We make sports prostheses and sell them through orthopaedic workshops, which fit and align each leg. Above-knee amputees are asking for a leg to ski on: knee, shin and foot in one, with springing and damping at both joints.

1. Wearers weigh up to 100 kg.
2. From the skiing stance, the ankle gives at least 20° forward and the loaded knee at least 60°. Both return by themselves.
3. On the chairlift the wearer frees the knee with one gloved hand and sits with at least 70° of bend. After standing up, an unlocked knee must be obvious.
4. Spring force and return speed can be set at each joint, on the slope, with pocket tools.
5. It withstands 380 N m at the knee in a hard landing and 250 N m at the ankle when leaning on the toe. The ski binding releases at 100 N m of twist.
6. It clips straight into an alpine binding: sole to ISO 5355, 300 mm long, 69 mm wide, toe lug 19 mm and heel lug 30 mm high. Worn walking surfaces can be replaced.
7. On top it has the usual pyramid for the socket: 17 mm across, 11 mm high, faces at 15°, on a dome of 25 mm radius. The workshop can tilt the knee at least 10° against the foot.
8. The shortest build is at most 560 mm high. Taller wearers are served with stock workshop parts.
9. It is at most 85 mm wide, so that the skis can run close together, and weighs at most 4.5 kg.
10. It works from −20 to +30 °C, in snow and grit, for days without charging.
11. We need 250 a year, at a production cost of at most €3,000 each and no more than €20,000 of tooling.

---

**What a ski run asks of the joints**

Three loads govern: 380 N m at the knee in a landing, 250 N m at the ankle, and 100 N m of twist before the binding lets go. On a 300 mm sole that twist is 333 N sideways at the toe. The leg must also work for days in the cold without charging, so it is passive: the wearer's weight bends it and springs return it.

**Air for the spring, oil for the return**

A carbon leaf foot is lighter, but its stiffness is fixed and its return can't be set. Steel coils would need a set for each wearer: the knee alone wants rates from about 67 to 120 N/mm over 37 mm. An air spring covers that range with a pocket pump. Each joint gets one strut, filled to 5–25 bar at the foot and 8–15 bar at the knee.

The foot strut lies only 18° above level, so air would reach the oil passages if the two shared a room. A floating piston inside the plunger keeps them apart. Going in, the oil lifts a loose 0.4 mm shim and passes freely. Coming back, it must go down a central tube and past a needle, which a 3 mm key sets over three turns. All oil ways lie inside the strut, so there are no hoses, and there are no cables.

**Where the ankle strut can go**

Behind the ankle, the binding needs the heel lug from 36 mm back. A strut there would have a lever of some 30 mm and carry 250 / 0.030 = 8.3 kN. In front, from a toe pin 172 mm ahead to a fork pin 57 mm up the shin, the lever is 57 mm, falling to 52 mm at full bend, and the force is at most 4.8 kN. I put it in front, inside a channel beam.

A 40 mm plunger has 1,257 mm². At 25 bar that is 3.1 kN, or 180 N m before the ankle moves; at 10 bar it is 72 N m. A fast full stroke from 25 bar reaches about 75 bar and 9.4 kN. That is more than the brief's ankle load, but I size the strut and its pins for it.

**A knee that springs, then lets go**

The strut must carry the skier and yet leave the knee free on the lift. A valve that bypasses the oil would not help, because the air would still push. So a rigid link in the load path has to fold: a two-part toggle behind the knee.

Toggle and strut in line would be 164 + 184 = 348 mm long, with 207 mm available under the knee. A rocker puts them side by side. The head pushes the toggle down on the rocker's rear arm, and the front arms lift the strut toward the knee axle. The strut stays on the centreline between the cheeks, which keeps the leg narrow; a strut on each side would not.

At 15 bar the 33 mm plunger gives 1.28 kN on a 22 mm effective lever, or 28 N m at the start; the buffer described below takes up to 12 N m off that over the first 2.2 mm of stroke. A fast full stroke compresses the air 4.25 times, to about 120 bar: 10.3 kN on 37 mm, or 380 N m. The toggle then carries 13.5 kN and the rocker's pivot 24 kN.

**Keeping the lock shut, and opening it**

The toggle's hinge lies 5 mm ahead of the line of thrust, so load presses the butt faces together. A sliding latch catches a pin in the lower link, and a strap lifts it 6 mm. A polyurethane buffer under the strut, squeezed 2.5 mm at 185 N/mm, pushes up with about 460 N, 25 mm ahead of the rocker's pivot, against the air's preload, so the toggle opens more easily. When the wearer stands up again the toggle stays 18.5° ajar. The wearer presses it home by hand and the latch drops.

**Pins, bushes and the rocker**

The foot's pins are 10 mm, of 420 stainless steel at 50 HRC. With 9.4 kN spread evenly along the 32 mm eye, the toe pin sees 4.71 kN × 13.1 mm = 62 N m, about 640 MPa in the middle. This steel yields above 1,200 MPa. PTFE-lined bushes need no grease; the fork's carry 4.71 kN on 6 × 10 mm, or 79 MPa. The binding's twist reaches the two ankle bushes, 42 mm apart, as 2.4 kN each.

A through axle at the rocker would cut the strut's body, so the rocker turns on two 16 mm stub pins. Each carries 12 kN on 10 × 16 mm of bush, or 75 MPa.

**Making 250 without dies**

€20,000 would hardly pay for forging dies for the frame, head, rocker and links, so these are milled, the rocker from Ti-6Al-4V and the others from 7075-T6. The toe and heel pads are 6061-T6. Most strut parts are turned and need round seats, thread reliefs and lead-ins for seals. The thinnest wall round an oil room is behind the knee body's O-ring groove: 12 MPa × 18.8 / 1.2 = 188 MPa. Only the two polyurethane soles need moulds; they have 1° of draft and cores that open upward.

The double adapter and both four-hole pyramids are titanium catalogue parts, so workshops already have longer adapters and know the set screws. Air valves, bushes, seals and screws are bought too. Both struts share shim, nut, gland, needle and valve.

**Building and servicing it**

Each strut is assembled and filled with oil on the bench, with a gauge holding the floating piston. The foot is pinned together next, then pads and soles go on. The rocker, with strut and toggle attached, slides into the frame from behind, and the stub pins go in from the sides. Head and axle follow. The adapter joins knee and foot, and the struts are pumped up last. Each sole comes off with four screws, whose heads lie 2 mm deep, below the 1.3 mm tread.

**Check against the brief**

1. 100 kg wearer: to be tested on a complete leg.
2. Travel: met, 25° at the ankle and 67° at the loaded knee. Return: to be tested; at 8 bar the buffer leaves only some 3 N m to straighten the knee, and must be softened if seal friction exceeds that. The fill must suit the wearer: at 25 bar, the ankle's last degree takes about 360 N m even when bent slowly.
3. Sitting: met, 80°; the unlocked toggle's 18.5° gap is behind the knee, so wearers must try whether they notice it, or it needs a flag. One-handed release is to be tested. At 15 bar I estimate a pull of 80 N with the strap well back and 115 N closer to the shin, which is heavy; if trials confirm it, the hinge must move nearer the line of thrust.
4. Adjustment: met, with a pump and a 3 mm key.
5. Strength: to be tested. At 380 N m I estimate 430 MPa in the rocker. 7075-T6 yields at about 500, which would leave a margin of only 1.16 on a part whose failure drops the skier. The rocker is therefore Ti-6Al-4V, which yields at about 830 MPa, a margin of 1.93; that is dearer to mill and some 105 g heavier, and leaves 340 g free under the limit. The ankle's pins and bushes are sized above 250 N m. The frame, head, links, upright and beam still need sums, also for the 100 N m of twist.
6. Sole: sizes met, 300 × 69 mm with lugs of 19 and 30 mm; soles are replaceable. Hold and release in a binding are to be tested.
7. Pyramid: met, 17 mm across, 11 mm high, faces at 15°, dome radius 25 mm. Tilt: met, 6° at each end of the adapter, 12° in all.
8. Height: met, about 500 mm to the top of the strap.
9. Width: met, 73.6 mm over the knee axle's screws. Mass: met by estimate, about 4,080 g plus 80 g of oil, to be weighed; that misses my own aim of 3,665 g.
10. Cold: to be tested. The knee's 45 ml of oil shrinks by about 1.4 ml from 20 to −20 °C, and the floating piston has 2.2 ml in reserve. Seal friction is unproven. Snow and grit: to be tested; the struts have wipers, but the toggle and latch may need a cover against ice.
11. Cost: not costed. Bought titanium parts, shared strut parts and milling without dies serve it. Quotes for 250 a year must still be set against €3,000 a leg and €20,000 of tooling.

design.py (build123d, millimetres) builds the pieces and their assembly, and ends with product, the parts list, where each made piece names the folder of its shop programs. Its other words: bodies: what moves as one, the first standing still; joins: how the copies of a body hold; joints: a tree, each at 0 in the pose drawn; stops: copies that meet at the end of a range; loops: pins that close a linkage; springs: their two ends; order: each copy with the way it comes from, and how far; show: about six seconds of the product at work; stands: false if it is held, hung or bolted down; mounted: what a wall, door or bench holds; bends: pressed aside as the other moves; limbs: a latch, tab or flap that bends as part of its piece; carries: the load of its use; yearly: how many are made in a year; spec: the ratings, loads, sizes and flows of such a product; drives: what moves each axis. Part 1 of 3:

FILE: design.py
import math
from dataclasses import dataclass

from build123d import *


# Sports prosthesis: ski foot, double adapter and knee, with an air-and-oil strut at each joint.
# It is passive: the wearer's weight bends it and the struts return it, so it has no motor, cable or board.
# x runs from toe to heel. Outlines are lists of (x, y) or (x, y, corner radius).

# ---- Axes
ANKLE_Z = 37
TOE_PIN = (-172, 40)  # x, z
LEAN = 11  # the shin, forward, with the foot strut fully out
FORK_PIN = (-5, 57)  # from the ankle, across and along the shin
FOOT_HEIGHT, ADAPTER_HEIGHT, KNEE_BELOW, KNEE_ABOVE = 120, 112, 207, 34  # system heights
LINK_PIN = (35, 15)  # from the knee axis
ROCKER_Z = -161
ROCKER_FRONT, ROCKER_REAR = (-25, -21.5), (LINK_PIN[0], 12)  # from the rocker's pivot
BAR_BACK = 1  # the links' bars lie behind the line of their two pins
TOGGLE = (-6, -87)  # the toggle's hinge, from the top of the bars: 5 ahead of the line of thrust, so load keeps it shut
ANKLE_RANGE, LOCKED_RANGE, RELEASED_RANGE, LATCH_LIFT = 25, 67, 80, 6
ROCKER_RANGE, ROCKER_REST = 71.3, -0.8  # with the locked knee fully bent; released, with the strut fully out
ROCKER_OVER = 1  # lets the toggle through dead centre, where it is 0.3 longer
TOGGLE_AJAR, TOGGLE_FOLDED, STRAP_BENT = 18.5, 94.7, 80  # with the released knee straight, and fully bent
LOWER_LINK_OPEN = 7.5  # past dead centre

# ---- Threads, fits and standard parts
PITCH = {4: 0.7, 5: 0.8, 6: 1, 8: 1.25}
FINE = 1  # pitch of the struts' large threads
LEAD_IN, BREAK = 0.5, 0.3
PIN, BUSH, BUSH_FLANGE, BUSH_PLAY = 10, 12, 18, 0.03
FLANGE_ROOT, FLANGE_LEAD = 0.8, 1  # the bend under a wrapped bush's flange, and the chamfer that clears it
AXLE, AXLE_BUSH = 16, 18  # knee and rocker
JOURNAL = {6: 5.988, 10: 9.98, 16: 15.975}  # ground to f7, as composite bushes ask
PIN_SEAT = {6: 5.97, 10: 9.95}  # the eyes that such pins are pressed into
SIDE_PLAY = 0.1
SMALL_PRESS = 0.02  # undersize reamers for dowels in aluminium
M4_CLEAR, M6_CLEAR, M6_COUNTERBORE, M6_COUNTERSINK = 4.5, 6.6, 11, 13.44
GRUB, GRUB_LENGTH = 5, 6  # set screws that hold the foot's pins and the rocker's stub pins
GRUB_FLAT = (7, 0.8, 1)  # what they bear on: width, depth, corner radius
SOLE_SCREW, SOLE_SCREW_LENGTH, SOLE_PILOT, SOLE_PILOT_TOP = 4.2, 13, 3.4, 19.5
PIN_HRC, PIN_TEMPER = 50, 200  # all 420 pieces; tempered between 425 and 600 C, this steel would be brittle and rust

# ---- Beam
BEAM_FRONT, BEAM_REAR, BEAM_WIDTH, BEAM_BOTTOM, BEAM_TOP = -188, 17, 58, 19, 49
EYE_WIDTH = 32  # upright and toe eye
FORK_GAP = EYE_WIDTH + 2 * (1 + SIDE_PLAY)  # room for a bush flange on each side
CHANNEL_FRONT, CHANNEL_REAR, CHANNEL_WIDTH, CHANNEL_FLOOR = -163.5, -16, 53.6, 23
EYE_POCKET_FRONT, EYE_POCKET_FLOOR, ANKLE_POCKET_REAR = -184.5, 28, 13
STEP_FRONT, STEP_FLOOR = -40, 27  # thicker floor for the heel's screws
RECESS, RECESS_X, RECESS_FLOOR = (24, 24), -146, 20.5  # under the strut's base
POCKET_R = 3.2
KEY_HOLE = 9  # way to the set screws from below
PAD_SCREW_Y, TOE_SCREW_Z, HEEL_SCREW_Z = 21, 32.5, 25.5
TOE_SEAT, HEEL_SEAT, TOE_THREAD, HEEL_THREAD = -199.5, 27, 10, 12
SHORT_SCREWS = {"toe": (-177, 10.5), "heel": (-30, 15)}  # x, y
SHORT_SEAT = 14.5

# ---- Pads and soles: ISO 5355 alpine sole, 69 wide, toe lug 19 and heel lug 30 high; the pads are solid where the binding bears
SOLE_WIDTH, TOE_TIP, HEEL_END = 69, -250, 50
TOE_PLAN = [(-140, SOLE_WIDTH / 2, 10), (-243, SOLE_WIDTH / 2, 21), (TOE_TIP - 1.5, 0, 52)]
TOE_BLOCK = [(-170, BEAM_WIDTH / 2), (-235, BEAM_WIDTH / 2, 17), (-243, 0, 40)]
TOE_SLOPE = [(-170, 10), (-170, 42), (-198, 42, 16), (-246, 22), (-246, 10)]
TOE_POCKET, TOE_POCKET_X, TOE_POCKET_FLOOR, TOE_POCKET_R = (50, 23), -224, 25.5, 4.3
TOE_SEAM, BASE_FILLET, EDGE_ROUND = 6.5, 2, 1.5
TOE_SCOOP, HEEL_SCOOP = (-210, PAD_SCREW_Y, 8, TOE_SCREW_Z), (33.5, 23, 11, 22)  # x, y, diameter, floor: they take the feather edges off the long screws' counterbores
TOE_HOLLOWS = [(-156, 0, 22, 36, 17), (-177, 25, 22, 12.6, 17), (-177, -25, 22, 12.6, 17)]  # x, y, length, width, roof
TOE_SOLE_SCREWS = [(-226, 24.5), (-153, 26)]
TOE_BEVEL, TOE_GROOVE_Y, TREAD = (22, 2.5), 10, (3.5, 1.3)  # run and rise; groove width and depth
HEEL_PLAN = [(HEEL_END + 1, 0, 30), (HEEL_END - 6, SOLE_WIDTH / 2, 26), (-38, SOLE_WIDTH / 2, 14), (-73, 0, 8)]
HEEL_BLOCK = [(0, BEAM_WIDTH / 2), (42, BEAM_WIDTH / 2, 23), (48, 0, 24)]
HEEL_LUG, HEEL_LEDGE = 30, 36  # the ledge is level from this x back
HEEL_SLOPE = [(0, 15), (0, 39), (HEEL_LEDGE, HEEL_LUG, 16), (HEEL_END, HEEL_LUG), (HEEL_END, 15)]
HEEL_SEAM = [(-80, 5.5), (-53, 5.5, 14), (-37, 14, 8), (HEEL_END + 6, 9)]
HEEL_SOLE_SCREWS = [(-54, 7.5), (35, 12)]
HEEL_TREADS = [-35 + 9.3 * k for k in range(7)]
HEEL_CORES = [(x, side * y, length, width) for side in (-1, 1) for x, y, length, width in ((-43, 10.5, 7, 18), (-29.5, 15, 15, 27), (-11.5, 16, 15, 29), (6.5, 16, 15, 29), (22.5, 15, 11, 27))]
TOE_CORES = [(x, y, 16, 18) for x in (-209, -190, -171) for y in (-21, 0, 21)] + [(-228, 0, 16, 30), (-152, 0, 16, 30)]
SOLE_HOLE, SOLE_COUNTERBORE, SOLE_FLOOR, DRAFT = 4.6, 8.8, 4, 1
SOLE_SEAT = 5.5  # the screws' heads lie 2 under the walking face, so the tread wears away before they show
SOLE_BOSS, SOLE_BOSS_SEAT, SOLE_BOSS_TOP = 12.5, 13, 8  # where a sole is thin, bosses carry the heads and stand in seats in the pad

# ---- Modular pyramid connection: 17 across the top, flanks at 15 degrees, on a dome of radius 25; heights from the dome's centre
DOME_R, PYRAMID_FOOT, PYRAMID_TOP, PYRAMID_FLATS, PYRAMID_ANGLE = 25, 23, 34, 17, 15
PYRAMID_ROOT, PYRAMID_FILLET = 23.3, 1.5
PYRAMID_R = math.sqrt(DOME_R**2 - PYRAMID_FOOT**2)
PLATE_THICK, PLATE_WEB, PLATE_HOLES, PLATE_BLANK, PLATE_BOSS = 5.5, 3, 36, 67, 16  # four-hole plate, M6 on a 36 square
PLATE_CORNER, PLATE_WAIST, PLATE_BLEND = (26.9, 26.9, 7.2), (22.2, 0, 40), 3
UPPER_SINK, LOWER_SINK = 11, 7  # the dome's centre behind the plate's underside
PLATE_HOLLOW = (22, 6)
# The foot pyramid's shank is stepped, so both lands bite only in the last 9.5 of their way in; by then its tang is in its slot, and holds it square
STUD, STUD_LOW, STUD_PRESS, STUD_STEP, STUD_END = 22, 21, 0.04, 11.5, -1
SOCKET_STEP, SOCKET_FLOOR = 9.5, -2
TANG, TANG_D, TANG_PLAY, TANG_END, TANG_ROOT, TANG_LEAD = 8, 16, 0.03, -14, 1, 1.5  # pressed to the slot's floor
TANG_SLOT, TANG_SLOT_R = 20.4, 3.2
STUD_PIN, STUD_PIN_Z, STUD_PIN_PLAY = (6, 35), 6, 0.1  # a spring pin in drilled holes holds the pyramid down, and shares the binding's torque with the tang
SPRING_PIN_WALL, SPRING_PIN_CHAMFER, SPRING_PIN_SLOT = 1.2, 1.3, 0.7  # ISO 8752
STUD_HOLE = (5, 6)
ADAPTER_LENGTH, ADAPTER_BORE, ADAPTER_FLATS, ADAPTER_FLUTES, FLUTE_LENGTH = 75, 26, 34.4, 30.8, 36  # the bore lets each pyramid tilt 6 degrees either way
ADAPTER_END = [(17.6, 0), (19, 11, 2), (15.9, 16, 2)]
ADAPTER_SINK = (ADAPTER_HEIGHT - ADAPTER_LENGTH) / 2
CLAMP_SCREW, CLAMP_LENGTH, CLAMP_HEIGHT = 8, 12, 28.5

# ---- Upright
UPRIGHT_D, UPRIGHT_TOE, UPRIGHT_FLATS_TOP = 39, 11.5, 89
DOME_Z = FOOT_HEIGHT - ANKLE_Z
UPRIGHT_SIDE = [(-UPRIGHT_TOE, -UPRIGHT_TOE, UPRIGHT_TOE), (UPRIGHT_TOE, -UPRIGHT_TOE, UPRIGHT_TOE), (UPRIGHT_TOE, 17, 7), (22, 30), (22, 112),
                (-22, 112), (-22, 90), (-8, 73, 9), (-13.5, 61, 8), (-13.5, 52, 8), (-8.5, 39, 9), (-19, 24, 6), (-UPRIGHT_TOE, 11, 7)]
PIN_SOCKET = (6, 4)  # across flats, depth
BEAM_PIN_LENGTH, FORK_PIN_LENGTH = 52, 46

# ---- Knee frame, from the knee axis
KNEE_Z = DOME_Z + ADAPTER_HEIGHT + KNEE_BELOW
FRAME_BOTTOM = -KNEE_BELOW - LOWER_SINK
FRAME_SIDE = [(-28.5, FRAME_BOTTOM), (30.5, FRAME_BOTTOM), (45, -152, 95), (15, -68, 200), (15, 26.5, 18), (-21.5, 24, 21), (-55, -103, 350)]
FRAME_FRONT = [(30, 32), (30, -9.5, 5), (32, -13, 4), (32, -143, 5), (34.5, -148.5, 4), (34.5, -176, 12), (29, FRAME_BOTTOM)]
CHEEK_GAP, FRAME_FLOOR, FLOOR_R, FLOOR_HOLE = 49, -204, 6.5, 20
WINDOW = [(-21, -42, 8), (-27.5, -95, 200), (-27.5, -148, 10), (17, -132, 7), (3.5, -90, 120), (-4, -42, 8)]
LOW_WINDOW = [(-15.5, -187, 6), (-12, -202.5, 5), (13, -202.5, 5), (20, -176, 6)]
FRAME_ROUND, CROWN_ROUND, CROWN_END = 1.8, 3.5, -6
CROWN = [(20, -14), (15, 2, 30), *FRAME_SIDE[4:6], (-26.8, 4, 30), (-37, -14)]  # the cheeks' tops; their wider round fades out above the step
LEDGE_TOP, LEDGE_REAR = 5, -18  # the head lands on these ledges, so overstretching the knee doesn't load the latch
# Squeezed 2.5 by the strut's eye, the buffer balances 6 bar; the rest of the air's preload keeps the toggle shut
BUFFER, BUFFER_STUD, BUFFER_X = (12, 13), (5, 8), -23.5
LEDGE = [(28, 12), (CHEEK_GAP / 2, 12), (CHEEK_GAP / 2, LEDGE_TOP, POCKET_R), (16.5, LEDGE_TOP), (16.5, -15), (CHEEK_GAP / 2, -24, 7), (CHEEK_GAP / 2, -32), (28, -32)]
RIB_TOP = -17.5  # the head's back lands on the ends of these ribs when the released knee is fully bent
RIB = [(28, -12), (CHEEK_GAP / 2, -12), (CHEEK_GAP / 2, RIB_TOP, POCKET_R), (16.5, RIB_TOP), (16.5, -23), (CHEEK_GAP / 2, -32, 7), (CHEEK_GAP / 2, -40), (28, -40)]
AXLE_THREAD, HEAD_BUSH_LENGTH = 13, 15
AXLE_LENGTH = 2 * FRAME_FRONT[0][0] - 0.1
CAP_D, CAP_THICK = 20, 3.5
THRUST_WASHER = 26
HEAD_WASHER, ROCKER_WASHER, WASHER_PLAY = 1, 0.5, 0.15
HUB_WIDTH, HUB_R = CHEEK_GAP - 2 * (HEAD_WASHER + WASHER_PLAY), 13.5

# ---- Head
HEAD_SLOPE, HEAD_WIDTH, HEAD_UNDERSIDE = 25, 51, LEDGE_TOP
NOSE, CHIN, NOSE_R, HEAD_ROUND, FACET = -60.5, -27.2, 4, 2, (6, 4)  # nose along the top face; facet across and deep
PLATE_AT, PLATE_SCREW_LENGTH = -25, 18
PLATE_THREAD = PLATE_SCREW_LENGTH - PLATE_THICK + 1.7
SHOULDER, LUG_R, LUG_WIDTH, RELIEF_R = 24.5, 10, 16, 28.5
BACK_WAY = Vector(1, 0).rotate(Axis.Z, RELEASED_RANGE)  # square to the head's back, which is tangent to the lug
RIB_END = Vector(*LINK_PIN).dot(BACK_WAY) - LUG_R
HEAD_WINDOW = [(-24.8, 43.3, POCKET_R), (-21.2, 21.5, POCKET_R), (-4.5, 33, POCKET_R)]
SLOT_WIDTH, SLOT_END, SLOT_ROOF = 12.4, 20, 23
REBATE_Y, REBATE = 21.2, [(-35, 0), (-35, 6.2), (-13.6, 6.2, 4.2), (-13.6, 0)]  # clears the ledges' round corners

# ---- Rocker
ROCKER_WIDTH = CHEEK_GAP - 2 * (ROCKER_WASHER + WASHER_PLAY)
ROCKER_R, ROCKER_BRIDGE, ROCKER_SADDLE = 12, (14, 3, 11), 10
ROCKER_LOBE = (-8, 2, 19)  # x, z, radius: the cheeks close round the pivot, deepest where the bent knee's load points, and run straight to the front eye
PIVOT_LEAD = 1  # keeps the stub pins' load off the cheeks' outer edges
TONGUE_WIDTH, TONGUE_GAP = 16, 16.5
CRADLE_TILT, CRADLE_R, CRADLE_FLOOR, CRADLE_FILLET = 8.5, 21.6, 12.5, 3  # along the strut, from its lower pin
LIP_FLOOR, LIP_END, LIP_R = 9.5, 3, 6.5  # the cradle's floor steps down at its front lip, which the strut's base swings over
ROCKER_SLOT, ROCKER_SLOT_END = 17.5, 15.5  # its round corners begin behind the strut's eye
BAND = FRAME_FRONT[4][0]
# The stub pins reach to the middle of one bore that is reamed right through the rocker; the cradle goes on through their inner ends
STUB_LENGTH, STUB_GRUB_Y = BAND - 0.2, 17
STUB_MIDDLE = BAND - STUB_LENGTH / 2

# ---- Toggle and latch, from the top of the bars
LINK_THICK, LINK_WIDTH, LINK_EYE_WIDTH, LINK_EYE_R, LOWER_EYE_R = 10, 32, 40, 10, 9.5
STRUT_PIN_LENGTH = 45
# A rule joint: the upper link's knuckle lies between two of the lower's, and the links butt behind them
HINGE_PIN, HINGE_BUSH, HINGE_R, HINGE_WIDTH, HINGE_GAP, KNUCKLE_ROOT = 6, 8, 6, 11, 11.5, 2.6
BUTT_AT, HINGE_SLOT_END = 8.4, -9.5  # from the hinge
KNUCKLE_ROOM = [(BUTT_AT, -8), (BUTT_AT, 0), (3, HINGE_R + 0.4, HINGE_R + 0.4), (-8, HINGE_R + 0.4), (-8, -8)]
LOWER_LENGTH = LINK_PIN[1] + TOGGLE[1] - ROCKER_Z - ROCKER_REAR[1]
UPPER_FRONT = [(LINK_EYE_WIDTH / 2, 15), (LINK_EYE_WIDTH / 2, -12, 3), (LINK_WIDTH / 2, -18, 6), (LINK_WIDTH / 2, -100)]
LOWER_FRONT = [(LINK_WIDTH / 2, 15), (LINK_WIDTH / 2, -53, 6), (LINK_EYE_WIDTH / 2, -59, 3), (LINK_EYE_WIDTH / 2, -95)]
UPPER_SLOT_END, LOWER_SLOT_END = -13.5, -46
GUIDE_PIN, GUIDE_PINS, CATCH_PIN = 4, (-36, -79), -103
LATCH_TOP, LATCH_END, LATCH_BACK, LATCH_WALL, LATCH_PLAY, LATCH_RAMP = -31, -106, 10.5, 2.5, 0.2, (4.4, 3.5)
NOTCH_FLARE = 12  # of the wall that holds the catch pin: steep enough to hold, while the pin's thrust helps the latch up
SPRING_OD, SPRING_WIRE, SPRING_TOP, SPRING_FITTED, SPRING_FREE, SPRING_COILS = 5, 0.5, -45, 22, 32, 16
SPRING_X, SPRING_SLOT, SPRING_SLOT_END, LATCH_LUG = 2.3, 5.4, -74, (4.8, 4)
STRAP_WIDTH, STRAP_THICK, CLAMP_PLATE, STRAP_SCREW_Y, STRAP_SCREW_Z = 25, 1.5, (25, 13, 1), 6.5, -97  # clamped low, so that it pulls at the toggle's hinge
STRAP_HOLE, CLAMP_R = 4.2, 3
STRAP_ROOT = STRAP_SCREW_Z + CLAMP_PLATE[1] / 2 + 4  # above this the webbing hangs free
STRAP_IN, STRAP_OUT = LATCH_BACK + STRAP_THICK / 2, LATCH_BACK + 1.5 * STRAP_THICK + 0.02
STRAP_PATH = [(STRAP_IN, LATCH_END + 1), (STRAP_IN, -28, 40), (22, 3, 80), (46, 40, 6), (59, 32, 6), (47, 2, 70), (STRAP_OUT, -44, 8), (STRAP_OUT, LATCH_END + 1)]

# ---- Struts, along z from the lower pin. Oil fills the body, and the plunger up to its floating piston; air fills the rest.
# Going in, the oil lifts the shim
EYE_R, SPIGOT, PLUG = 11, 12, 9.5
PLUNGER_FLANGE, FLANGE_GAP, PISTON_HEAD, PISTON_THREAD, PISTON_RELIEF = 8, 0.1, 1.5, 5, 2
OIL_NOTCH, OIL_NOTCHES, OIL_NOTCH_ROOT = 8, 6, 0.2  # they pass under the guide strip, 14 mm2 in all, so the room above the flange fills and drains freely
BUMP_RING, TOPOUT_RING, RING_GRIP = (25, 3), 2, 1  # polyurethane stops at the two ends of the stroke: bore and thickness; thickness; interference
SEAL_CORD, SEAL_GROOVE, SEAL_SQUEEZED, BACK_UP = 2.5, 3.3, 2.12, 1.3
STATIC_CORD, STATIC_GROOVE, STATIC_SQUEEZED, MOUTH = 1.5, 2, 1.2, 0.4
STATIC_AT = 1.5  # from a sealed thread's shoulder to its groove: the land reaches past the mouth's lead-in and backs the O-ring
STATIC_MIDDLE, STATIC_END = STATIC_AT + STATIC_GROOVE / 2, STATIC_AT + STATIC_GROOVE
ROD_LEAD, BORE_LEAD, MOUTH_LEAD, TUBE_LEAD = (0.55, 2), (0.7, 2), (0.45, 1), (0.5, 1.5)  # rise and length; each rises more than its seal is squeezed
SEAL_AT, WIPER, WIPER_LIP, GLIDE = 14.5, (3, 3.5), (2, 0.9), (4, 1)
COLLAR_LINES = [(0, 3, 0.45), (5, 1, 0.15)]  # under the band, cutter's diameter, depth
SLEEVE_PLAY = 0.07  # the sleeve stays free of the plunger at -20 C
TUBE, TUBE_BORE, TUBE_THREAD, TUBE_PITCH, TUBE_IN, TUBE_REACH = 7, 3.5, 6, 0.75, 7, 6
HUB, HUB_PITCH, HUB_LENGTH, SHIM, SHIM_BORE, SHIM_THICK = 10, 0.75, 4.8, 25, 12.3, 0.4
NUT, NUT_SPIGOT, SHIM_LIFT = (14, 4.4), 12, 0.8  # the nut seats on the piston with its spigot, on which the shim floats
PORT, PORT_CIRCLE, PORTS = 3.5, 19.5, 6
FLOAT_LENGTH, FLOAT_RECESS, FLOAT_WEB, BLEED_LENGTH = 9.5, 18, 6, 5
RESERVE = 3.5  # at 20 C the floating piston stands so far off its stop, which is more than the oil shrinks down to -30 C
FLOAT_AT = PISTON_THREAD + HUB_LENGTH + RESERVE + FLOAT_WEB - FLOAT_LENGTH
ADJUSTER_Z, OIL_WAY_END, BOSS, BOSS_TOP, BOSS_BLEND = 9, 9.5, 14, 20, 3
GLAND, GLAND_LENGTH, GLAND_HEX, GLAND_BORE = 10, 8, (14, 3.5), 5
GLAND_HOLE, GLAND_SEAL_SEAT, CHAMBER, CHAMBER_END, SEAT, RETURN_AT = 11, 0.95, 5, 5, 2.5, 7.2
NEEDLE_THREAD, NEEDLE_PITCH, NEEDLE_TRAVEL, NEEDLE_SOCKET = 6, 0.5, 1.5, (3, 2.5)
VALVE, VALVE_SPOT = 8, 18  # the spot face takes an 11 mm socket
FORK_D, FORK_EAR_R, FORK_ROOT, FORK_CAVITY, FORK_VALVE = 48, 11.5, -13, (28, -21), (-19, -27, -30, 0)  # the valve's seat: x, z, turn to the far side, lean
FORK_SIDE = [(FORK_EAR_R, FORK_EAR_R - 2.5, FORK_EAR_R), (-FORK_EAR_R, FORK_EAR_R + 0.5, FORK_EAR_R - 0.5), (-FORK_EAR_R, -13, 6.5), (-26, -27), (-26, -60), (26, -60), (26, -42)]
TOP_D, TOP_EYE_R, TOP_EYE_WIDTH, TOP_RELIEF_R, TOP_CAVITY, TOP_VALVE = 40, 11.5, 12, 15.8, (22, -28), (-17, -18, 0, 22)
TOP_SIDE = [(8.4, -14, 6.5), (14.2, TOP_EYE_R, 11), (-10, TOP_EYE_R, 11), (-13, -4, 6.5), (-22, -13.5), (-22, -50), (20.7, -50)]  # its rear slope clears the folded link
TOP_FLATS = (32, -29.5)  # across, down to; they pass between the frame's ribs and take a spanner
FORK_VALVE_DEPTH, TOP_VALVE_DEPTH = 7.5, 6.5
AIR_WAY, AIR_WAY_DEPTH, AIR_WAY_X, AIR_WAY_TOP = 3, 10, -8.3, -13.5


def along_shin(x, z):
    """From the shin's own x and z to the foot's."""
    c, s = math.cos(math.radians(LEAN)), math.sin(math.radians(LEAN))
    return x * c - z * s, ANKLE_Z + x * s + z * c


def on_head(along, up):
    """From along and above the head's top face to the knee's x and z."""
    c, s = math.cos(math.radians(HEAD_SLOPE)), math.sin(math.radians(HEAD_SLOPE))
    return along * c + (KNEE_ABOVE + up) * s, -along * s + (KNEE_ABOVE + up) * c


@dataclass(frozen=True)
class Strut:
    span: tuple  # from the lower pin to the upper, fully out
    stroke: float
    rod: float  # the plunger, outside and inside
    rod_bore: float
    spare: float  # it could go so much further out than the linkage lets it
    rod_top: float
    rim: float  # the flange's top, left whole over its oil notches
    rim_gap: float  # between the flange's top and the barrel
    eye_width: float
    eye_bore: float
    base: float
    floor: float  # of the oil room
    spot_face: float  # round the adjuster's gland
    skin: tuple  # the body, from its base to the collar
    thread: float  # between body and collar
    collar_at: float
    collar_length: float
    collar: float
    collar_band: float

    length = property(lambda s: math.hypot(*s.span))
    tilt = property(lambda s: math.degrees(math.atan2(*s.span)))
    barrel = property(lambda s: s.rod + 4)
    sleeve = property(lambda s: s.barrel + 0.6)
    top = property(lambda s: s.collar_at + SPIGOT)
    plug = property(lambda s: s.rod_bore + 1)  # the threads in the plunger's upper and lower end
    piston = property(lambda s: s.rod_bore + 3)
    rod_at = property(lambda s: s.floor + BUMP_RING[1] + s.stroke + PISTON_HEAD)
    ledge = property(lambda s: s.rod_at + PLUNGER_FLANGE + s.spare)  # the top-out ring lies on it, under the guide sleeve
    sleeve_at = property(lambda s: s.ledge + TOPOUT_RING)
    notches_at = property(lambda s: (s.rod + OIL_NOTCH) / 2 + OIL_NOTCH_ROOT)
    float_stroke = property(lambda s: round(s.stroke * (s.rod / s.rod_bore) ** 2, 1))
    float_room = property(lambda s: round(s.rod_top - PLUG - s.rod_at - FLOAT_AT - FLOAT_LENGTH, 1))
    tube_top = property(lambda s: s.rod_at + TUBE_REACH)


FOOT = Strut(span=(along_shin(*FORK_PIN)[0] - TOE_PIN[0], along_shin(*FORK_PIN)[1] - TOE_PIN[1]), stroke=24.4, rod=40, rod_bore=34, spare=0, rod_top=122,
             rim=1.2, rim_gap=0.35,  # the rim boxes in the top-out ring, which is the ankle's rear stop, and the oil passes round it
             eye_width=EYE_WIDTH, eye_bore=PIN, base=14, floor=22, spot_face=21,  # lets a 14 mm socket, 19.8 across, down to the gland's seat
             skin=((22.2, 14), (23.7, 15.5), (26, 59)), thread=50, collar_at=59, collar_length=33, collar=55.4, collar_band=8.5)
KNEE = Strut(span=(-ROCKER_FRONT[0], -ROCKER_Z - ROCKER_FRONT[1]), stroke=37.3, rod=33, rod_bore=28, spare=0.3, rod_top=146.5, rim=0, rim_gap=FLANGE_GAP,
             eye_width=17, eye_bore=BUSH, base=15.5, floor=20, spot_face=17.5,  # the gland stands clear of the body, for an open spanner
             skin=((21.2, 15.5), (21.2, 46), (21.7, 64), (22.6, 66), (22.6, 80)), thread=42, collar_at=80, collar_length=25.5, collar=45.2, collar_band=7.5)
UP = (Align.CENTER, Align.CENTER, Align.MIN)
DOWN = (Align.CENTER, Align.CENTER, Align.MAX)
SIDES = (-1, 1)


# ---- Sketching helpers
def stretches(points, closed=True):
    """The lines and tangent arcs of an outline: (start, end, middle of the arc or None, radius)."""
    turns = []
    for k, p in enumerate(points):
        here = Vector(p[0], p[1])
        if len(p) < 3 or not p[2] or not closed and k in (0, len(points) - 1):
            turns.append((here, here, None, 0))
            continue
        back, on = ((Vector(q[0], q[1]) - here).normalized() for q in (points[k - 1], points[(k + 1) % len(points)]))
        half = math.radians(back.get_angle(on)) / 2
        reach = p[2] / math.tan(half)
        turns.append((here + back * reach, here + on * reach, here + (back + on).normalized() * (p[2] / math.sin(half) - p[2]), p[2]))
    out = []
    for k, turn in enumerate(turns):
        if turn[2] is not None:
            out.append(turn)
        following = turns[(k + 1) % len(turns)][0]
        if (closed or k < len(turns) - 1) and (following - turn[1]).length > 1e-6:
            out.append((turn[1], following, None, 0))
    return out


def outline(points):
    """The face inside an outline."""
    if sum(a[0] * b[1] - b[0] * a[1] for a, b in zip(points, [*points[1:], points[0]])) < 0:
        points = points[::-1]
    return Face(Wire([Edge.make_three_point_arc(a, m, b) if r else Edge.make_line(a, b) for a, b, m, r in stretches(points)]))


def about_x(half):
    """A whole outline from its half on one side of the x axis."""
    return [*half, *((p[0], -p[1], *p[2:]) for p in half[::-1] if p[1])]


def about_y(half):
    """A whole outline from its half on one side of the y axis."""
    return [*half, *((-p[0], *p[1:]) for p in half[::-1] if p[0])]


def belt(*circles):
    """The outline that is taut round circles (x, y, radius), given anticlockwise."""
    ways = []
    for (x0, y0, r0), (x1, y1, r1) in zip(circles, [*circles[1:], circles[0]]):
        ways.append(math.atan2(y1 - y0, x1 - x0) - math.acos((r0 - r1) / math.hypot(x1 - x0, y1 - y0)))
    rim = lambda c, a: Vector(c[0] + c[2] * math.cos(a), c[1] + c[2] * math.sin(a))
    edges = []
    for k, c in enumerate(circles):
        sweep = (ways[k] - ways[k - 1]) % math.tau
        edges.append(Edge.make_three_point_arc(rim(c, ways[k - 1]), rim(c, ways[k] - sweep / 2), rim(c, ways[k])))
        edges.append(Edge.make_line(rim(c, ways[k]), rim(circles[(k + 1) % len(circles)], ways[k])))
    return Face(Wire(edges))


def dome(low, high, centre=0):
    """Profile points along the dome, from one height above its centre to another."""
    a, b = math.asin(low / DOME_R), math.asin(high / DOME_R)
    at = lambda angle, r: (r * math.cos(angle), centre + r * math.sin(angle))
    return [at(a, DOME_R), (*at((a + b) / 2, DOME_R / math.cos((b - a) / 2)), DOME_R), at(b, DOME_R)]


def grooved(r, bottom, start, width):
    """Profile points of a square groove, in the direction of width."""
    return [(r, start), (bottom, start), (bottom, start + width), (r, start + width)]


def section(profile):
    """A turned piece's half section (radius, z), to revolve about z."""
    return Plane.XZ * outline(profile)


def facing(at, out):
    """The place of a hole's mouth, or of a screw's head: z points out of the work."""
    return Plane(at, z_dir=out).location


def hole(place, d, depth, lead=0.0):
    with Locations(place):
        Cylinder(d / 2, depth, align=DOWN, mode=Mode.SUBTRACT)
        if lead:
            Cone(d / 2, d / 2 + lead, lead, align=DOWN, mode=Mode.SUBTRACT)


def drill_depth(depth, pitch):
    return depth + 1.5 * pitch + 0.1


def tapped(place, d, depth, pitch=None):
    """A blind tapped hole, with the drill's run-on under it."""
    pitch = pitch or PITCH[d]
    hole(place, d, depth)
    hole(place, d - pitch, drill_depth(depth, pitch))


def cross_bore(x, z, d, width, lead=LEAD_IN):
    """A bore along y through a piece of that width, chamfered at both ends."""
    for side in SIDES:
        hole(facing((x, side * width / 2, z), (0, side, 0)), d, width, lead)


def flange_seats(x, z):
    """Chamfers the inner mouths of a fork's two bush seats."""
    for side in SIDES:
        hole(facing((x, side * FORK_GAP / 2, z), (0, -side, 0)), BUSH, FLANGE_LEAD, FLANGE_LEAD)


def hex_socket(place, flats, depth):
    """A broached socket, with room for the chips under it."""
    extrude(place * Face(Wire.make_polygon([Vector(flats / math.sqrt(3), 0).rotate(Axis.Z, 60 * k) for k in range(6)])), -depth, mode=Mode.SUBTRACT)
    hole(place, flats, depth + 0.5)


def pairs(places):
    return [(x, side * y) for x, y in places for side in SIDES]


PLATE_SCREWS = pairs([(side * PLATE_HOLES / 2, PLATE_HOLES / 2) for side in SIDES])


# ---- Foot
TOE_GRUB = Pos(TOE_PIN[0], 0, TOE_PIN[1]) * Rot(0, FOOT.tilt + 90, 0)
ANKLE_GRUB = Pos(0, 0, ANKLE_Z) * Rot(0, 180 - LEAN, 0)
KEY_HOLES = [(TOE_PIN[0] + (TOE_PIN[1] - BEAM_BOTTOM - 4) / math.tan(math.radians(FOOT.tilt)), 0), ((ANKLE_Z - BEAM_BOTTOM - 2) * math.tan(math.radians(LEAN)), 0)]


def make_beam():
    with BuildPart() as beam:
        with BuildSketch(Plane.XY.offset(BEAM_BOTTOM)):
            with Locations(((BEAM_FRONT + BEAM_REAR) / 2, 0)):
                Rectangle(BEAM_REAR - BEAM_FRONT, BEAM_WIDTH)
        extrude(amount=BEAM_TOP - BEAM_BOTTOM)
        wide, narrow = CHANNEL_WIDTH / 2, FORK_GAP / 2
        channel = [(CHANNEL_FRONT, wide, POCKET_R), (CHANNEL_REAR, wide, POCKET_R), (CHANNEL_REAR, narrow), (ANKLE_POCKET_REAR, narrow, POCKET_R)]
        floors = [(EYE_POCKET_FLOOR, [(EYE_POCKET_FRONT, narrow, POCKET_R), (CHANNEL_FRONT, narrow), *channel]), (STEP_FLOOR, channel),
                  (CHANNEL_FLOOR, [channel[0], (STEP_FRONT, wide, POCKET_R)]), (CHANNEL_FLOOR, [(CHANNEL_REAR, narrow, POCKET_R), channel[-1]])]
        for floor, half in floors:
            with BuildSketch(Plane.XY.offset(floor)):
                add(outline(about_x(half)))
            extrude(amount=BEAM_TOP, mode=Mode.SUBTRACT)
        with BuildSketch(Plane.XY.offset(RECESS_FLOOR)):
            with Locations((RECESS_X, 0)):
                RectangleRounded(*RECESS, 6.5)
        extrude(amount=BEAM_TOP, mode=Mode.SUBTRACT)
        for x, z in (TOE_PIN, (0, ANKLE_Z)):
            cross_bore(x, z, BUSH, BEAM_WIDTH, BREAK)
            flange_seats(x, z)
        for side in SIDES:
            tapped(facing((BEAM_FRONT, side * PAD_SCREW_Y, TOE_SCREW_Z), (-1, 0, 0)), 6, TOE_THREAD)
            tapped(facing((BEAM_REAR, side * PAD_SCREW_Y, HEEL_SCREW_Z), (1, 0, 0)), 6, HEEL_THREAD)
        for places, d in ((pairs(SHORT_SCREWS.values()), 6), (KEY_HOLES, KEY_HOLE)):
            for x, y in places:
                hole(facing((x, y, BEAM_BOTTOM), (0, 0, -1)), d, EYE_POCKET_FLOOR - BEAM_BOTTOM)
    return beam.part


def pad_block(plan, slope):
    """The raised end of a pad, with its upper edge rounded."""
    with BuildPart(mode=Mode.PRIVATE) as block:
        with BuildSketch(Plane.XY.offset(BEAM_BOTTOM - 1)):
            add(outline(about_x(plan)))
        extrude(amount=BEAM_TOP)
        with BuildSketch(Plane.XZ):
            add(outline(slope))
        extrude(amount=SOLE_WIDTH, both=True, mode=Mode.INTERSECT)
        rim = [e for e in block.edges() if e.bounding_box().min.Z > BEAM_BOTTOM and e.bounding_box().size.X > 0.01]
        fillet(rim, EDGE_ROUND)
    return block.part


def pad_features(end, out, seat, screw_z, scoop, short, hollows, sole_screws):
    """What both pads have: the step for the beam's end, screw holes and hollows."""
    with Locations((end, 0, BEAM_BOTTOM)):
        Box(100, 100, 50, align=(Align.MIN if out < 0 else Align.MAX, Align.CENTER, Align.MIN), mode=Mode.SUBTRACT)
    for side in SIDES:
        hole(facing((seat, side * PAD_SCREW_Y, screw_z), (out, 0, 0)), M6_CLEAR, abs(seat - end))
        hole(facing((seat, side * PAD_SCREW_Y, screw_z), (-out, 0, 0)), M6_COUNTERBORE, 60)
        hole(Pos(scoop[0], side * scoop[1], BEAM_TOP), scoop[2], BEAM_TOP - scoop[3])
    for x, y in pairs([short]):
        hole(Pos(x, y, BEAM_BOTTOM), M6_CLEAR, BEAM_BOTTOM)
        hole(Pos(x, y, SHORT_SEAT), M6_COUNTERBORE, SHORT_SEAT)
    for x, y, length, width, roof in hollows:
        extrude(Pos(x, y, roof) * outline(about_x([(-length / 2, width / 2, 4.2), (length / 2, width / 2, 4.2)])), -roof, mode=Mode.SUBTRACT)
    for x, y in pairs(sole_screws):
        hole(Pos(x, y, SOLE_BOSS_TOP), SOLE_BOSS_SEAT, SOLE_BOSS_TOP)
        hole(Pos(x, y, SOLE_PILOT_TOP), SOLE_PILOT, SOLE_PILOT_TOP)


def root_edges(part):
    """Where a pad's block meets its flange, but for the end that the beam replaces."""
    flange = part.faces().filter_by(Plane.XY).filter_by_position(Axis.Z, BEAM_BOTTOM - 0.01, BEAM_BOTTOM + 0.01).sort_by(SortBy.AREA)[-1]
    return [e for e in flange.inner_wires()[0].edges() if e.bounding_box().size.X > 0.01]


def make_toe_pad():
    with BuildPart() as pad:
        with BuildSketch(Plane.XY.offset(TOE_SEAM)):
            add(outline(about_x(TOE_PLAN)))
        extrude(amount=BEAM_BOTTOM - TOE_SEAM)
        add(pad_block(TOE_BLOCK, TOE_SLOPE))
        fillet(root_edges(pad), BASE_FILLET)
        with BuildPart(mode=Mode.SUBTRACT) as pocket:
            with BuildSketch(Plane.XY.offset(TOE_POCKET_FLOOR)):
                with Locations((TOE_POCKET_X, 0)):
                    RectangleRounded(*TOE_POCKET, TOE_POCKET_R)
            extrude(amount=BEAM_TOP)
            fillet(pocket.edges().group_by(Axis.Z)[0], BASE_FILLET)
        pad_features(BEAM_FRONT, -1, TOE_SEAT, TOE_SCREW_Z, TOE_SCOOP, SHORT_SCREWS["toe"], TOE_HOLLOWS, TOE_SOLE_SCREWS)
    return pad.part


def above_heel_seam():
    return Plane.XZ * outline([*HEEL_SEAM, (HEEL_SEAM[-1][0], BEAM_TOP), (HEEL_SEAM[0][0], BEAM_TOP)])


def make_heel_pad():
    with BuildPart() as pad:
        with BuildSketch():
            add(outline(about_x(HEEL_PLAN)))
        extrude(amount=BEAM_BOTTOM)
        extrude(above_heel_seam(), SOLE_WIDTH, both=True, mode=Mode.INTERSECT)
        add(pad_block(HEEL_BLOCK, HEEL_SLOPE))
        pad_features(BEAM_REAR, 1, HEEL_SEAT, HEEL_SCREW_Z, HEEL_SCOOP, SHORT_SCREWS["heel"], [], HEEL_SOLE_SCREWS)
    return pad.part


def sole_holes(places, cores):
    lean, boss = math.tan(math.radians(DRAFT)), SOLE_BOSS_TOP - SOLE_FLOOR
    with Locations(*[(x, y, SOLE_FLOOR) for x, y in pairs(places)]):
        Cone(SOLE_BOSS / 2 + lean * boss, SOLE_BOSS / 2, boss, align=UP)
    for x, y, length, width in cores:
        extrude(Pos(x, y, SOLE_FLOOR) * outline(about_x([(-length / 2, width / 2, 3), (length / 2, width / 2, 3)])), BEAM_BOTTOM - SOLE_FLOOR, taper=-DRAFT, mode=Mode.SUBTRACT)
    with Locations(*pairs(places)):
        Cone(SOLE_COUNTERBORE / 2 + lean * SOLE_SEAT, SOLE_COUNTERBORE / 2, SOLE_SEAT, align=UP, mode=Mode.SUBTRACT)
        Cone(SOLE_HOLE / 2 + lean * BEAM_BOTTOM, SOLE_HOLE / 2, BEAM_BOTTOM, align=UP, mode=Mode.SUBTRACT)


def tread(at, rise=0.0):
    """The section of a groove in a sole."""
    width, depth = TREAD
    return outline([(at - width / 2 - 0.8, rise - 1), (at + width / 2 + 0.8, rise - 1), (at + width / 2 - 1, rise + depth), (at - width / 2 + 1, rise + depth)])


def make_toe_sole():
    run, rise = TOE_BEVEL
    with BuildPart() as sole:
        with BuildSketch(Plane.XY.offset(TOE_SEAM)):
            add(outline(about_x(TOE_PLAN)))
        extrude(amount=-TOE_SEAM, taper=DRAFT)
        with BuildSketch(Plane.XZ):
            add(outline([(TOE_TIP + run, 0), (TOE_TIP, rise), (TOE_TIP - 3, rise), (TOE_TIP - 3, 0)]))
        extrude(amount=SOLE_WIDTH, both=True, mode=Mode.SUBTRACT)
        for side in SIDES:
            loft([Plane.YZ.offset(x) * tread(side * TOE_GROOVE_Y, z) for x, z in ((TOE_TIP - run, 2 * rise), (TOE_TIP + run, 0), (-130, 0))], ruled=True, mode=Mode.SUBTRACT)
        sole_holes(TOE_SOLE_SCREWS, TOE_CORES)
    return sole.part


def make_heel_sole():
    high = max(p[1] for p in HEEL_SEAM)
    with BuildPart() as sole:
        with BuildSketch(Plane.XY.offset(high)):
            add(outline(about_x(HEEL_PLAN)))
        extrude(amount=-high, taper=DRAFT)
        extrude(above_heel_seam(), SOLE_WIDTH, both=True, mode=Mode.SUBTRACT)
        for x in HEEL_TREADS:
            extrude(Plane.XZ * tread(x), SOLE_WIDTH, both=True, mode=Mode.SUBTRACT)
        sole_holes(HEEL_SOLE_SCREWS, HEEL_CORES)
    return sole.part


UPRIGHT_RIM = math.sqrt(DOME_R**2 - (UPRIGHT_D / 2) ** 2)
UPRIGHT_CROWN = math.sqrt(DOME_R**2 - (STUD / 2 + 1) ** 2)
UPRIGHT_OUTSIDE = [*dome(UPRIGHT_CROWN, UPRIGHT_RIM, DOME_Z), (UPRIGHT_D / 2, -UPRIGHT_TOE)]
UPRIGHT_FLAT = [(EYE_WIDTH / 2, -20), (EYE_WIDTH / 2, UPRIGHT_FLATS_TOP, 6.5), (26, UPRIGHT_FLATS_TOP + 7), (26, -20)]
UPRIGHT_SOCKET = [(r, DOME_Z + z) for r, z in ((STUD / 2 + LEAD_IN, UPRIGHT_CROWN), (STUD / 2, UPRIGHT_CROWN - LEAD_IN), (STUD / 2, SOCKET_STEP + LEAD_IN), (STUD_LOW / 2, SOCKET_STEP), (STUD_LOW / 2, SOCKET_FLOOR))]


def make_upright():
    with BuildPart() as upright:
        revolve(section([(0, DOME_Z + SOCKET_FLOOR), *UPRIGHT_SOCKET[::-1], *UPRIGHT_OUTSIDE, (0, -UPRIGHT_TOE)]), Axis.Z)
        with BuildSketch(Plane.XZ):
            add(outline(UPRIGHT_SIDE))
        extrude(amount=UPRIGHT_D, both=True, mode=Mode.INTERSECT)
        with BuildSketch(Plane.YZ):
            add(outline(UPRIGHT_FLAT))
            mirror(about=Plane.YZ)
        extrude(amount=UPRIGHT_D, both=True, mode=Mode.SUBTRACT)
        with BuildSketch(Plane.XY.offset(DOME_Z + TANG_END)):
            RectangleRounded(TANG, TANG_SLOT, TANG_SLOT_R)
        extrude(amount=SOCKET_FLOOR - TANG_END, mode=Mode.SUBTRACT)
        hole(facing((UPRIGHT_D / 2, 0, DOME_Z + STUD_PIN_Z), (1, 0, 0)), STUD_PIN[0], UPRIGHT_D, LEAD_IN)
        for x, z in ((0, 0), FORK_PIN):
            cross_bore(x, z, PIN, EYE_WIDTH)
        hole(facing((0, 0, -UPRIGHT_TOE), (0, 0, -1)), GRUB, UPRIGHT_TOE)
        hole(facing((UPRIGHT_D / 2, 0, FORK_PIN[1]), (1, 0, 0)), GRUB, UPRIGHT_D / 2 - FORK_PIN[0])
    return upright.part


def pin_profile(d, length):
    r = JOURNAL[d] / 2
    return [(r - LEAD_IN, length / 2), (r, length / 2 - LEAD_IN), (r, LEAD_IN - length / 2), (r - LEAD_IN, -length / 2)]


def ground_pin(d, length):
    """A plain pin, about its middle."""
    revolve(section([(0, length / 2), *pin_profile(d, length), (0, -length / 2)]), Axis.Z)


def grub_flat(d, z):
    """A shallow flat for a set screw, on a pin's +x side."""
    (width, depth, corner), r = GRUB_FLAT, JOURNAL[d] / 2
    extrude(section([(r + 1, z - width / 2), (r - depth, z - width / 2, corner), (r - depth, z + width / 2, corner), (r + 1, z + width / 2)]), d, both=True, mode=Mode.SUBTRACT)


def socket_pin(length):
    """A ground pin with a flat for its set screw and a key socket in each end."""
    with BuildPart() as pin:
        ground_pin(PIN, length)
        grub_flat(PIN, 0)
        for turn in (0, 180):
            hex_socket(Rot(turn, 0, 0) * Pos(0, 0, length / 2), *PIN_SOCKET)
    return pin.part


def make_beam_pin():
    return socket_pin(BEAM_PIN_LENGTH)


def make_fork_pin():
    return socket_pin(FORK_PIN_LENGTH)


# ---- Pyramids and adapter
def pyramid_half(height):
    return PYRAMID_FLATS / 2 - (PYRAMID_TOP - height) * math.tan(math.radians(PYRAMID_ANGLE))


def pyramid_post(centre):
    """The turned post that becomes the pyramid, from its top down to the dome."""
    return [(PYRAMID_R - 2, centre + PYRAMID_TOP), (PYRAMID_R, centre + PYRAMID_TOP, 1.5)]


FLANK = Pos(pyramid_half(PYRAMID_ROOT), 0, PYRAMID_ROOT) * Rot(0, PYRAMID_ANGLE, 0)  # at a flank's root: x points out of it, z runs up it


def pyramid_faces(centre):
    """Cuts the four leaning faces, with a fillet at each root."""
    cut = FLANK * section([(0, 0, PYRAMID_FILLET), (12, 0), (12, 15), (0, 15)])
    for turn in range(0, 360, 90):
        extrude(Pos(0, 0, centre) * Rot(0, 0, turn) * cut, 15, both=True, mode=Mode.SUBTRACT)


STUD_R, STUD_LOW_R, TANG_FLAT = (STUD + STUD_PRESS) / 2, (STUD_LOW + STUD_PRESS) / 2, (TANG - TANG_PLAY) / 2
STUD_RIM = math.sqrt(DOME_R**2 - STUD_R**2)
STUD_HEAD = [*pyramid_post(0), *dome(PYRAMID_FOOT, STUD_RIM)]
STUD_SHANK = [(STUD_R, STUD_STEP + 2 * LEAD_IN), (STUD_LOW_R, STUD_STEP), (STUD_LOW_R, STUD_END + 2 * LEAD_IN), (STUD_LOW_R - LEAD_IN, STUD_END)]
STUD_TANG = [(TANG_D / 2, STUD_END, TANG_ROOT), (TANG_D / 2, TANG_END + TANG_LEAD), (TANG_D / 2 - TANG_LEAD, TANG_END)]


def make_foot_pyramid():
    with BuildPart() as pyramid:
        revolve(section([(0, PYRAMID_TOP), *STUD_HEAD, *STUD_SHANK, *STUD_TANG, (0, TANG_END)]), Axis.Z)
        pyramid_faces(0)
        with BuildSketch(Plane.XZ):
            add(outline([(TANG_FLAT, TANG_END), (TANG_FLAT, STUD_END, TANG_ROOT), (STUD_R, STUD_END), (STUD_R, TANG_END)]))
            mirror(about=Plane.YZ)
        extrude(amount=STUD_R, both=True, mode=Mode.SUBTRACT)
        hole(Pos(0, 0, PYRAMID_TOP), *STUD_HOLE)
        for side in SIDES:
            hole(facing((side * STUD_LOW_R, 0, STUD_PIN_Z), (side, 0, 0)), STUD_PIN[0] + STUD_PIN_PLAY, STUD_LOW, LEAD_IN)
    return pyramid.part

def pyramid_plate(sink):
    with BuildPart() as plate:
        revolve(section([(0, PYRAMID_TOP - sink), *pyramid_post(-sink), *dome(PYRAMID_FOOT, sink + PLATE_WEB, -sink), (PLATE_BLANK / 2, PLATE_WEB), (PLATE_BLANK / 2, 0), (0, 0)]), Axis.Z)
        for x, y in PLATE_SCREWS:  # each boss blends into the web
            boss = [(0, PLATE_THICK), (PLATE_BOSS / 2, PLATE_THICK, PLATE_BLEND / 2), (PLATE_BOSS / 2 + PLATE_THICK - PLATE_WEB, PLATE_WEB, PLATE_BLEND), (PLATE_BOSS, PLATE_WEB), (PLATE_BOSS, 0), (0, 0)]
            revolve(Pos(x, y) * section(boss), Axis((x, y, 0), (0, 0, 1)))
        with BuildSketch():
            add(outline(about_x([PLATE_WAIST, *about_y([PLATE_CORNER, (0, PLATE_WAIST[0], PLATE_WAIST[2])]), (-PLATE_WAIST[0], *PLATE_WAIST[1:])])))
        extrude(amount=PYRAMID_TOP, mode=Mode.INTERSECT)
        pyramid_faces(-sink)
        hole(Rot(180, 0, 0), *PLATE_HOLLOW)
        for x, y in PLATE_SCREWS:
            hole(Pos(x, y, PLATE_THICK), M6_CLEAR, PLATE_THICK, (M6_COUNTERSINK - M6_CLEAR) / 2)
            hole(Pos(x, y, DOME_R), M6_COUNTERSINK, DOME_R - PLATE_THICK)
    return plate.part


def make_upper_pyramid():
    return pyramid_plate(UPPER_SINK)


def make_lower_pyramid():
    return pyramid_plate(LOWER_SINK)


ADAPTER_SEAT = dome(ADAPTER_SINK, math.sqrt(DOME_R**2 - (ADAPTER_BORE / 2) ** 2), -ADAPTER_SINK)
ADAPTER_ENDS = [Location(), Pos(0, 0, ADAPTER_LENGTH) * Rot(180, 0, 0)]
# Each set screw stands square on a face of the pyramid; the place of its tip, with z pointing out
CLAMP_TIPS = [end * Rot(0, 0, turn) * Pos(pyramid_half(CLAMP_HEIGHT), 0, CLAMP_HEIGHT - ADAPTER_SINK) * Rot(0, 90 + PYRAMID_ANGLE, 0) for end in ADAPTER_ENDS for turn in range(0, 360, 90)]


def make_double_adapter():
    end = [*ADAPTER_SEAT[::-1], *ADAPTER_END]
    with BuildPart() as adapter:
        revolve(section([*end, *((p[0], ADAPTER_LENGTH - p[1], *p[2:]) for p in end[::-1])]), Axis.Z)
        with BuildSketch():
            Rectangle(ADAPTER_FLATS, ADAPTER_FLATS, rotation=45)
        extrude(amount=ADAPTER_LENGTH, mode=Mode.INTERSECT)
        with Locations((0, 0, ADAPTER_LENGTH / 2)), PolarLocations(ADAPTER_FLUTES / 2 + 2, 4):
            Box(4, 20, FLUTE_LENGTH, mode=Mode.SUBTRACT)
        for tip in CLAMP_TIPS:
            hole(tip * Pos(0, 0, CLAMP_LENGTH + 3), CLAMP_SCREW, CLAMP_LENGTH + 3)
    return adapter.part


# ---- Knee
def frame_crown():
    """What the wider round leaves of the cheeks' tops."""
    with BuildPart(mode=Mode.PRIVATE) as crown:
        with BuildSketch(Plane.XZ):
            add(outline(CROWN))
        extrude(amount=FRAME_FRONT[0][0], both=True)
        fillet([e for e in crown.edges() if e.bounding_box().size.Y < 0.01 and e.center().Z > CROWN[0][1] + 0.01], CROWN_ROUND)
    return crown.part


def make_frame():
    with BuildPart() as frame:
        with BuildSketch(Plane.XZ):
            add(outline(FRAME_SIDE))
            add(outline(WINDOW), mode=Mode.SUBTRACT)
            add(outline(LOW_WINDOW), mode=Mode.SUBTRACT)
        extrude(amount=BAND + 1, both=True)
        with BuildSketch(Plane.YZ):
            add(outline(about_y(FRAME_FRONT)))
        extrude(amount=60, both=True, mode=Mode.INTERSECT)
        cheeks = [f for f in frame.faces() if abs(f.normal_at().Y) > 0.5]
        rims = [e for f in cheeks for e in f.edges() if sum(e in g.edges() for g in cheeks) == 1 and e.center().Z > FRAME_BOTTOM + 0.01]
        fillet(rims, FRAME_ROUND)
        with BuildPart(mode=Mode.SUBTRACT):
            with Locations((0, 0, CROWN_END)):
                Box(100, 100, 50, align=UP)
            add(frame_crown(), mode=Mode.SUBTRACT)
        with BuildPart(mode=Mode.SUBTRACT):
            with BuildSketch(Plane.YZ):
                add(outline(about_y([(CHEEK_GAP / 2, 40), (CHEEK_GAP / 2, FRAME_FLOOR, FLOOR_R)])))
            extrude(amount=60, both=True)
            with BuildSketch(Plane.YZ.offset(LEDGE_REAR)):
                add(outline(LEDGE))
                mirror(about=Plane.YZ)
            extrude(amount=-40, mode=Mode.SUBTRACT)
            with BuildSketch(Plane.YZ.offset(LEDGE_REAR)):
                add(outline(RIB))
                mirror(about=Plane.YZ)
            extrude(amount=RIB_END - LEDGE_REAR, mode=Mode.SUBTRACT)
        cross_bore(0, 0, AXLE, 2 * FRAME_FRONT[0][0])
        cross_bore(0, ROCKER_Z, AXLE_BUSH, 2 * BAND)
        for places, d in ((PLATE_SCREWS, 6), ([(0, 0)], FLOOR_HOLE), ([(BUFFER_X, 0)], BUFFER_STUD[0])):
            for x, y in places:
                hole(facing((x, y, FRAME_BOTTOM), (0, 0, -1)), d, FRAME_FLOOR - FRAME_BOTTOM + 3)
    return frame.part


HEAD_TOP = Pos(on_head(PLATE_AT, 0)[0], 0, on_head(PLATE_AT, 0)[1]) * Rot(0, HEAD_SLOPE, 0)
NOSE_RAKE = math.degrees(math.atan2(CHIN - on_head(NOSE, 0)[0], on_head(NOSE, 0)[1] - HEAD_UNDERSIDE))
NOSE_PLANE = Plane((CHIN, 0, HEAD_UNDERSIDE)).rotated((0, -NOSE_RAKE, 0))


def make_head():
    nose, heel = on_head(NOSE, 0), Vector(*LINK_PIN) - BACK_WAY * LUG_R
    with BuildPart() as head:
        with BuildSketch(Plane.XZ) as side:
            add(outline([(*nose, NOSE_R), (CHIN, HEAD_UNDERSIDE, 1), (0, HEAD_UNDERSIDE), (0, RIB_END / BACK_WAY.Y), (heel.X, heel.Y), on_head(24, 0)]))
            Circle(HUB_R)
            with Locations(LINK_PIN):
                Circle(LUG_R)
            fillet([v for v in side.vertices() if abs(math.hypot(v.X, v.Y) - HUB_R) < 0.01 and v.Y > 1 or v.X > SHOULDER and v.Y > LINK_PIN[1] + 7], 4.3)
            add(outline(HEAD_WINDOW), mode=Mode.SUBTRACT)
        extrude(amount=HEAD_WIDTH / 2, both=True)
        with BuildPart(mode=Mode.INTERSECT) as rounded:  # the edges of the top and the nose
            with BuildSketch(Plane.XZ):
                add(outline([(*nose, NOSE_R), (2 * CHIN - nose[0], 2 * HEAD_UNDERSIDE - nose[1], 5), (60, -30, 5), (60, 40, 5), (SHOULDER + 5, 40, 3), (*on_head(16, 0), 3)]))
            extrude(amount=HEAD_WIDTH / 2, both=True)
            fillet([e for e in rounded.edges() if e.bounding_box().size.Y < 0.01], HEAD_ROUND)
        for out in SIDES:
            with BuildSketch(Plane.XZ.offset(out * HUB_WIDTH / 2)):
                Circle(RELIEF_R)
            extrude(amount=out * 5, mode=Mode.SUBTRACT)
            with BuildSketch(Plane.XZ.offset(out * REBATE_Y)):
                add(outline(REBATE))
            extrude(amount=out * 5, mode=Mode.SUBTRACT)
            with BuildSketch(Plane.XZ.offset(out * LUG_WIDTH / 2)):
                add(outline([(SHOULDER, -10), (60, -10), (60, 40), on_head(-2, 3), on_head(0, 0), (SHOULDER, on_head(0, 0)[1] - (SHOULDER - on_head(0, 0)[0]) * math.tan(math.radians(HEAD_SLOPE)), 6)]))
            extrude(amount=out * HEAD_WIDTH, mode=Mode.SUBTRACT)
        with BuildSketch(NOSE_PLANE):
            add(outline([(-FACET[1], HEAD_WIDTH / 2 - 2 * FACET[0]), (FACET[1], HEAD_WIDTH / 2), (-FACET[1], HEAD_WIDTH / 2)]))
            mirror(about=Plane.XZ)
        extrude(amount=70, both=True, mode=Mode.SUBTRACT)
        with BuildSketch(Plane.XY.offset(SLOT_ROOF)):
            add(outline(about_x([(-50, SLOT_WIDTH / 2), (SLOT_END, SLOT_WIDTH / 2, 4.3)])))
        extrude(amount=-50, mode=Mode.SUBTRACT)
        cross_bore(0, 0, AXLE_BUSH, HUB_WIDTH)
        cross_bore(*LINK_PIN, BUSH, LUG_WIDTH)
        for x, y in PLATE_SCREWS:
            tapped(HEAD_TOP * Pos(x, y), 6, PLATE_THREAD)
    return head.part


def make_knee_axle():
    with BuildPart() as axle:
        ground_pin(AXLE, AXLE_LENGTH)
        for turn in (0, 180):
            tapped(Rot(turn, 0, 0) * Pos(0, 0, AXLE_LENGTH / 2), 6, AXLE_THREAD)
    return axle.part


CAP_PROFILE = [(6, CAP_THICK), (CAP_D / 2, CAP_THICK, 2.5), (CAP_D / 2, 0)]


def make_axle_cap():
    with BuildPart() as cap:
        revolve(section([(M6_CLEAR / 2, CAP_THICK), *CAP_PROFILE, (M6_CLEAR / 2, 0)]), Axis.Z)
    return cap.part


CRADLE = Pos(ROCKER_FRONT[0], 0, ROCKER_FRONT[1]) * Rot(0, CRADLE_TILT, 0)
CRADLE_X = -CRADLE.inverse().position.X  # of its axis, from the pivot
STUB_GRUBS = [Pos(0, side * STUB_GRUB_Y, 0) * Rot(0, 90 + CRADLE_TILT, 0) for side in SIDES]
STUB_GRUB_DEPTH = ROCKER_BRIDGE[0] + ROCKER_BRIDGE[2] + 0.5


def make_rocker():
    cheek = belt((*ROCKER_FRONT, ROCKER_R), ROCKER_BRIDGE, ROCKER_LOBE)
    with BuildPart() as rocker:
        with BuildSketch(Plane.XZ):
            add(cheek)
        extrude(amount=ROCKER_WIDTH / 2, both=True)
        with BuildSketch(Plane.XZ) as tongue:  # the lower link folds into the saddle between lobe and tail
            add(cheek)
            add(belt((*ROCKER_FRONT, ROCKER_R), (*ROCKER_REAR, ROCKER_R)))
            fillet(tongue.vertices().sort_by_distance((ROCKER_BRIDGE[0], ROCKER_BRIDGE[1] + ROCKER_BRIDGE[2]))[0], ROCKER_SADDLE)
        extrude(amount=TONGUE_WIDTH / 2, both=True)
        with BuildPart(mode=Mode.SUBTRACT) as cradle:  # the strut's body stands in it, between the cheeks; it is open to the front
            with BuildSketch(Plane(CRADLE).offset(CRADLE_FLOOR)):
                with Locations((-CRADLE_R, 0)):
                    SlotCenterToCenter(2 * CRADLE_R, 2 * CRADLE_R)
            extrude(amount=50)
            fillet(cradle.faces().sort_by(Axis(CRADLE))[0].edges(), CRADLE_FILLET)
        with BuildPart(mode=Mode.SUBTRACT) as lip:
            with BuildSketch(Plane(CRADLE).offset(LIP_FLOOR)):
                add(outline(about_x([(-CRADLE_R, CRADLE_R, LIP_R), (LIP_END, CRADLE_R, LIP_R)])))
            extrude(amount=10)
            fillet(lip.faces().sort_by(Axis(CRADLE))[0].edges(), CRADLE_FILLET)
        with BuildSketch(Plane(CRADLE)):
            add(outline(about_x([(-20, ROCKER_SLOT / 2), (ROCKER_SLOT_END, ROCKER_SLOT / 2, 4.3)])))
        extrude(amount=40, both=True, mode=Mode.SUBTRACT)
        cross_bore(0, 0, AXLE, ROCKER_WIDTH, PIVOT_LEAD)
        cross_bore(*ROCKER_FRONT, PIN_SEAT[PIN], ROCKER_WIDTH)
        cross_bore(*ROCKER_REAR, BUSH, TONGUE_WIDTH)
        for at in STUB_GRUBS:
            hole(at * Pos(0, 0, STUB_GRUB_DEPTH), GRUB, STUB_GRUB_DEPTH)
    return rocker.part


def make_stub_pin():
    with BuildPart() as stub:
        ground_pin(AXLE, STUB_LENGTH)
        grub_flat(AXLE, STUB_GRUB_Y - STUB_MIDDLE)
        hex_socket(Pos(0, 0, STUB_LENGTH / 2), *PIN_SOCKET)
        with BuildSketch(Plane.XZ):
            with Locations((CRADLE_X, -STUB_MIDDLE)):
                Circle(CRADLE_R)
        extrude(amount=AXLE, both=True, mode=Mode.SUBTRACT)
    return stub.part


def plain_pin(d, length):
    with BuildPart() as pin:
        ground_pin(d, length)
    return pin.part


def make_strut_pin():
    return plain_pin(PIN, STRUT_PIN_LENGTH)


def make_link_pin():
    return plain_pin(PIN, LINK_EYE_WIDTH)


def make_hinge_pin():
    return plain_pin(HINGE_PIN, LINK_WIDTH)


def link_side(pin_z, eye_r, butt_z):
    """A toggle link from the side: an eye, a bar up to its butt face."""
    half, eye, hinge = LINK_THICK / 2, (-BAR_BACK, pin_z), (TOGGLE[0], butt_z)
    with BuildSketch(mode=Mode.PRIVATE) as side:
        add(outline([(half, pin_z), (half, butt_z), (-half, butt_z), (-half, pin_z)]))
        for centre, r in ((eye, eye_r), (hinge, HINGE_R)):
            with Locations(centre):
                Circle(r)
        on = lambda v, centre, r: abs(math.dist((v.X, v.Y), centre) - r) < 0.01
        fillet([v for v in side.vertices() if abs(abs(v.X) - half) < 0.01 and (on(v, eye, eye_r) or on(v, hinge, HINGE_R))], 4.3)
        fillet([v for v in side.vertices() if v.X > -half and abs(v.Y - butt_z) < 0.01 and on(v, hinge, HINGE_R)], KNUCKLE_ROOT)
    return side.sketch
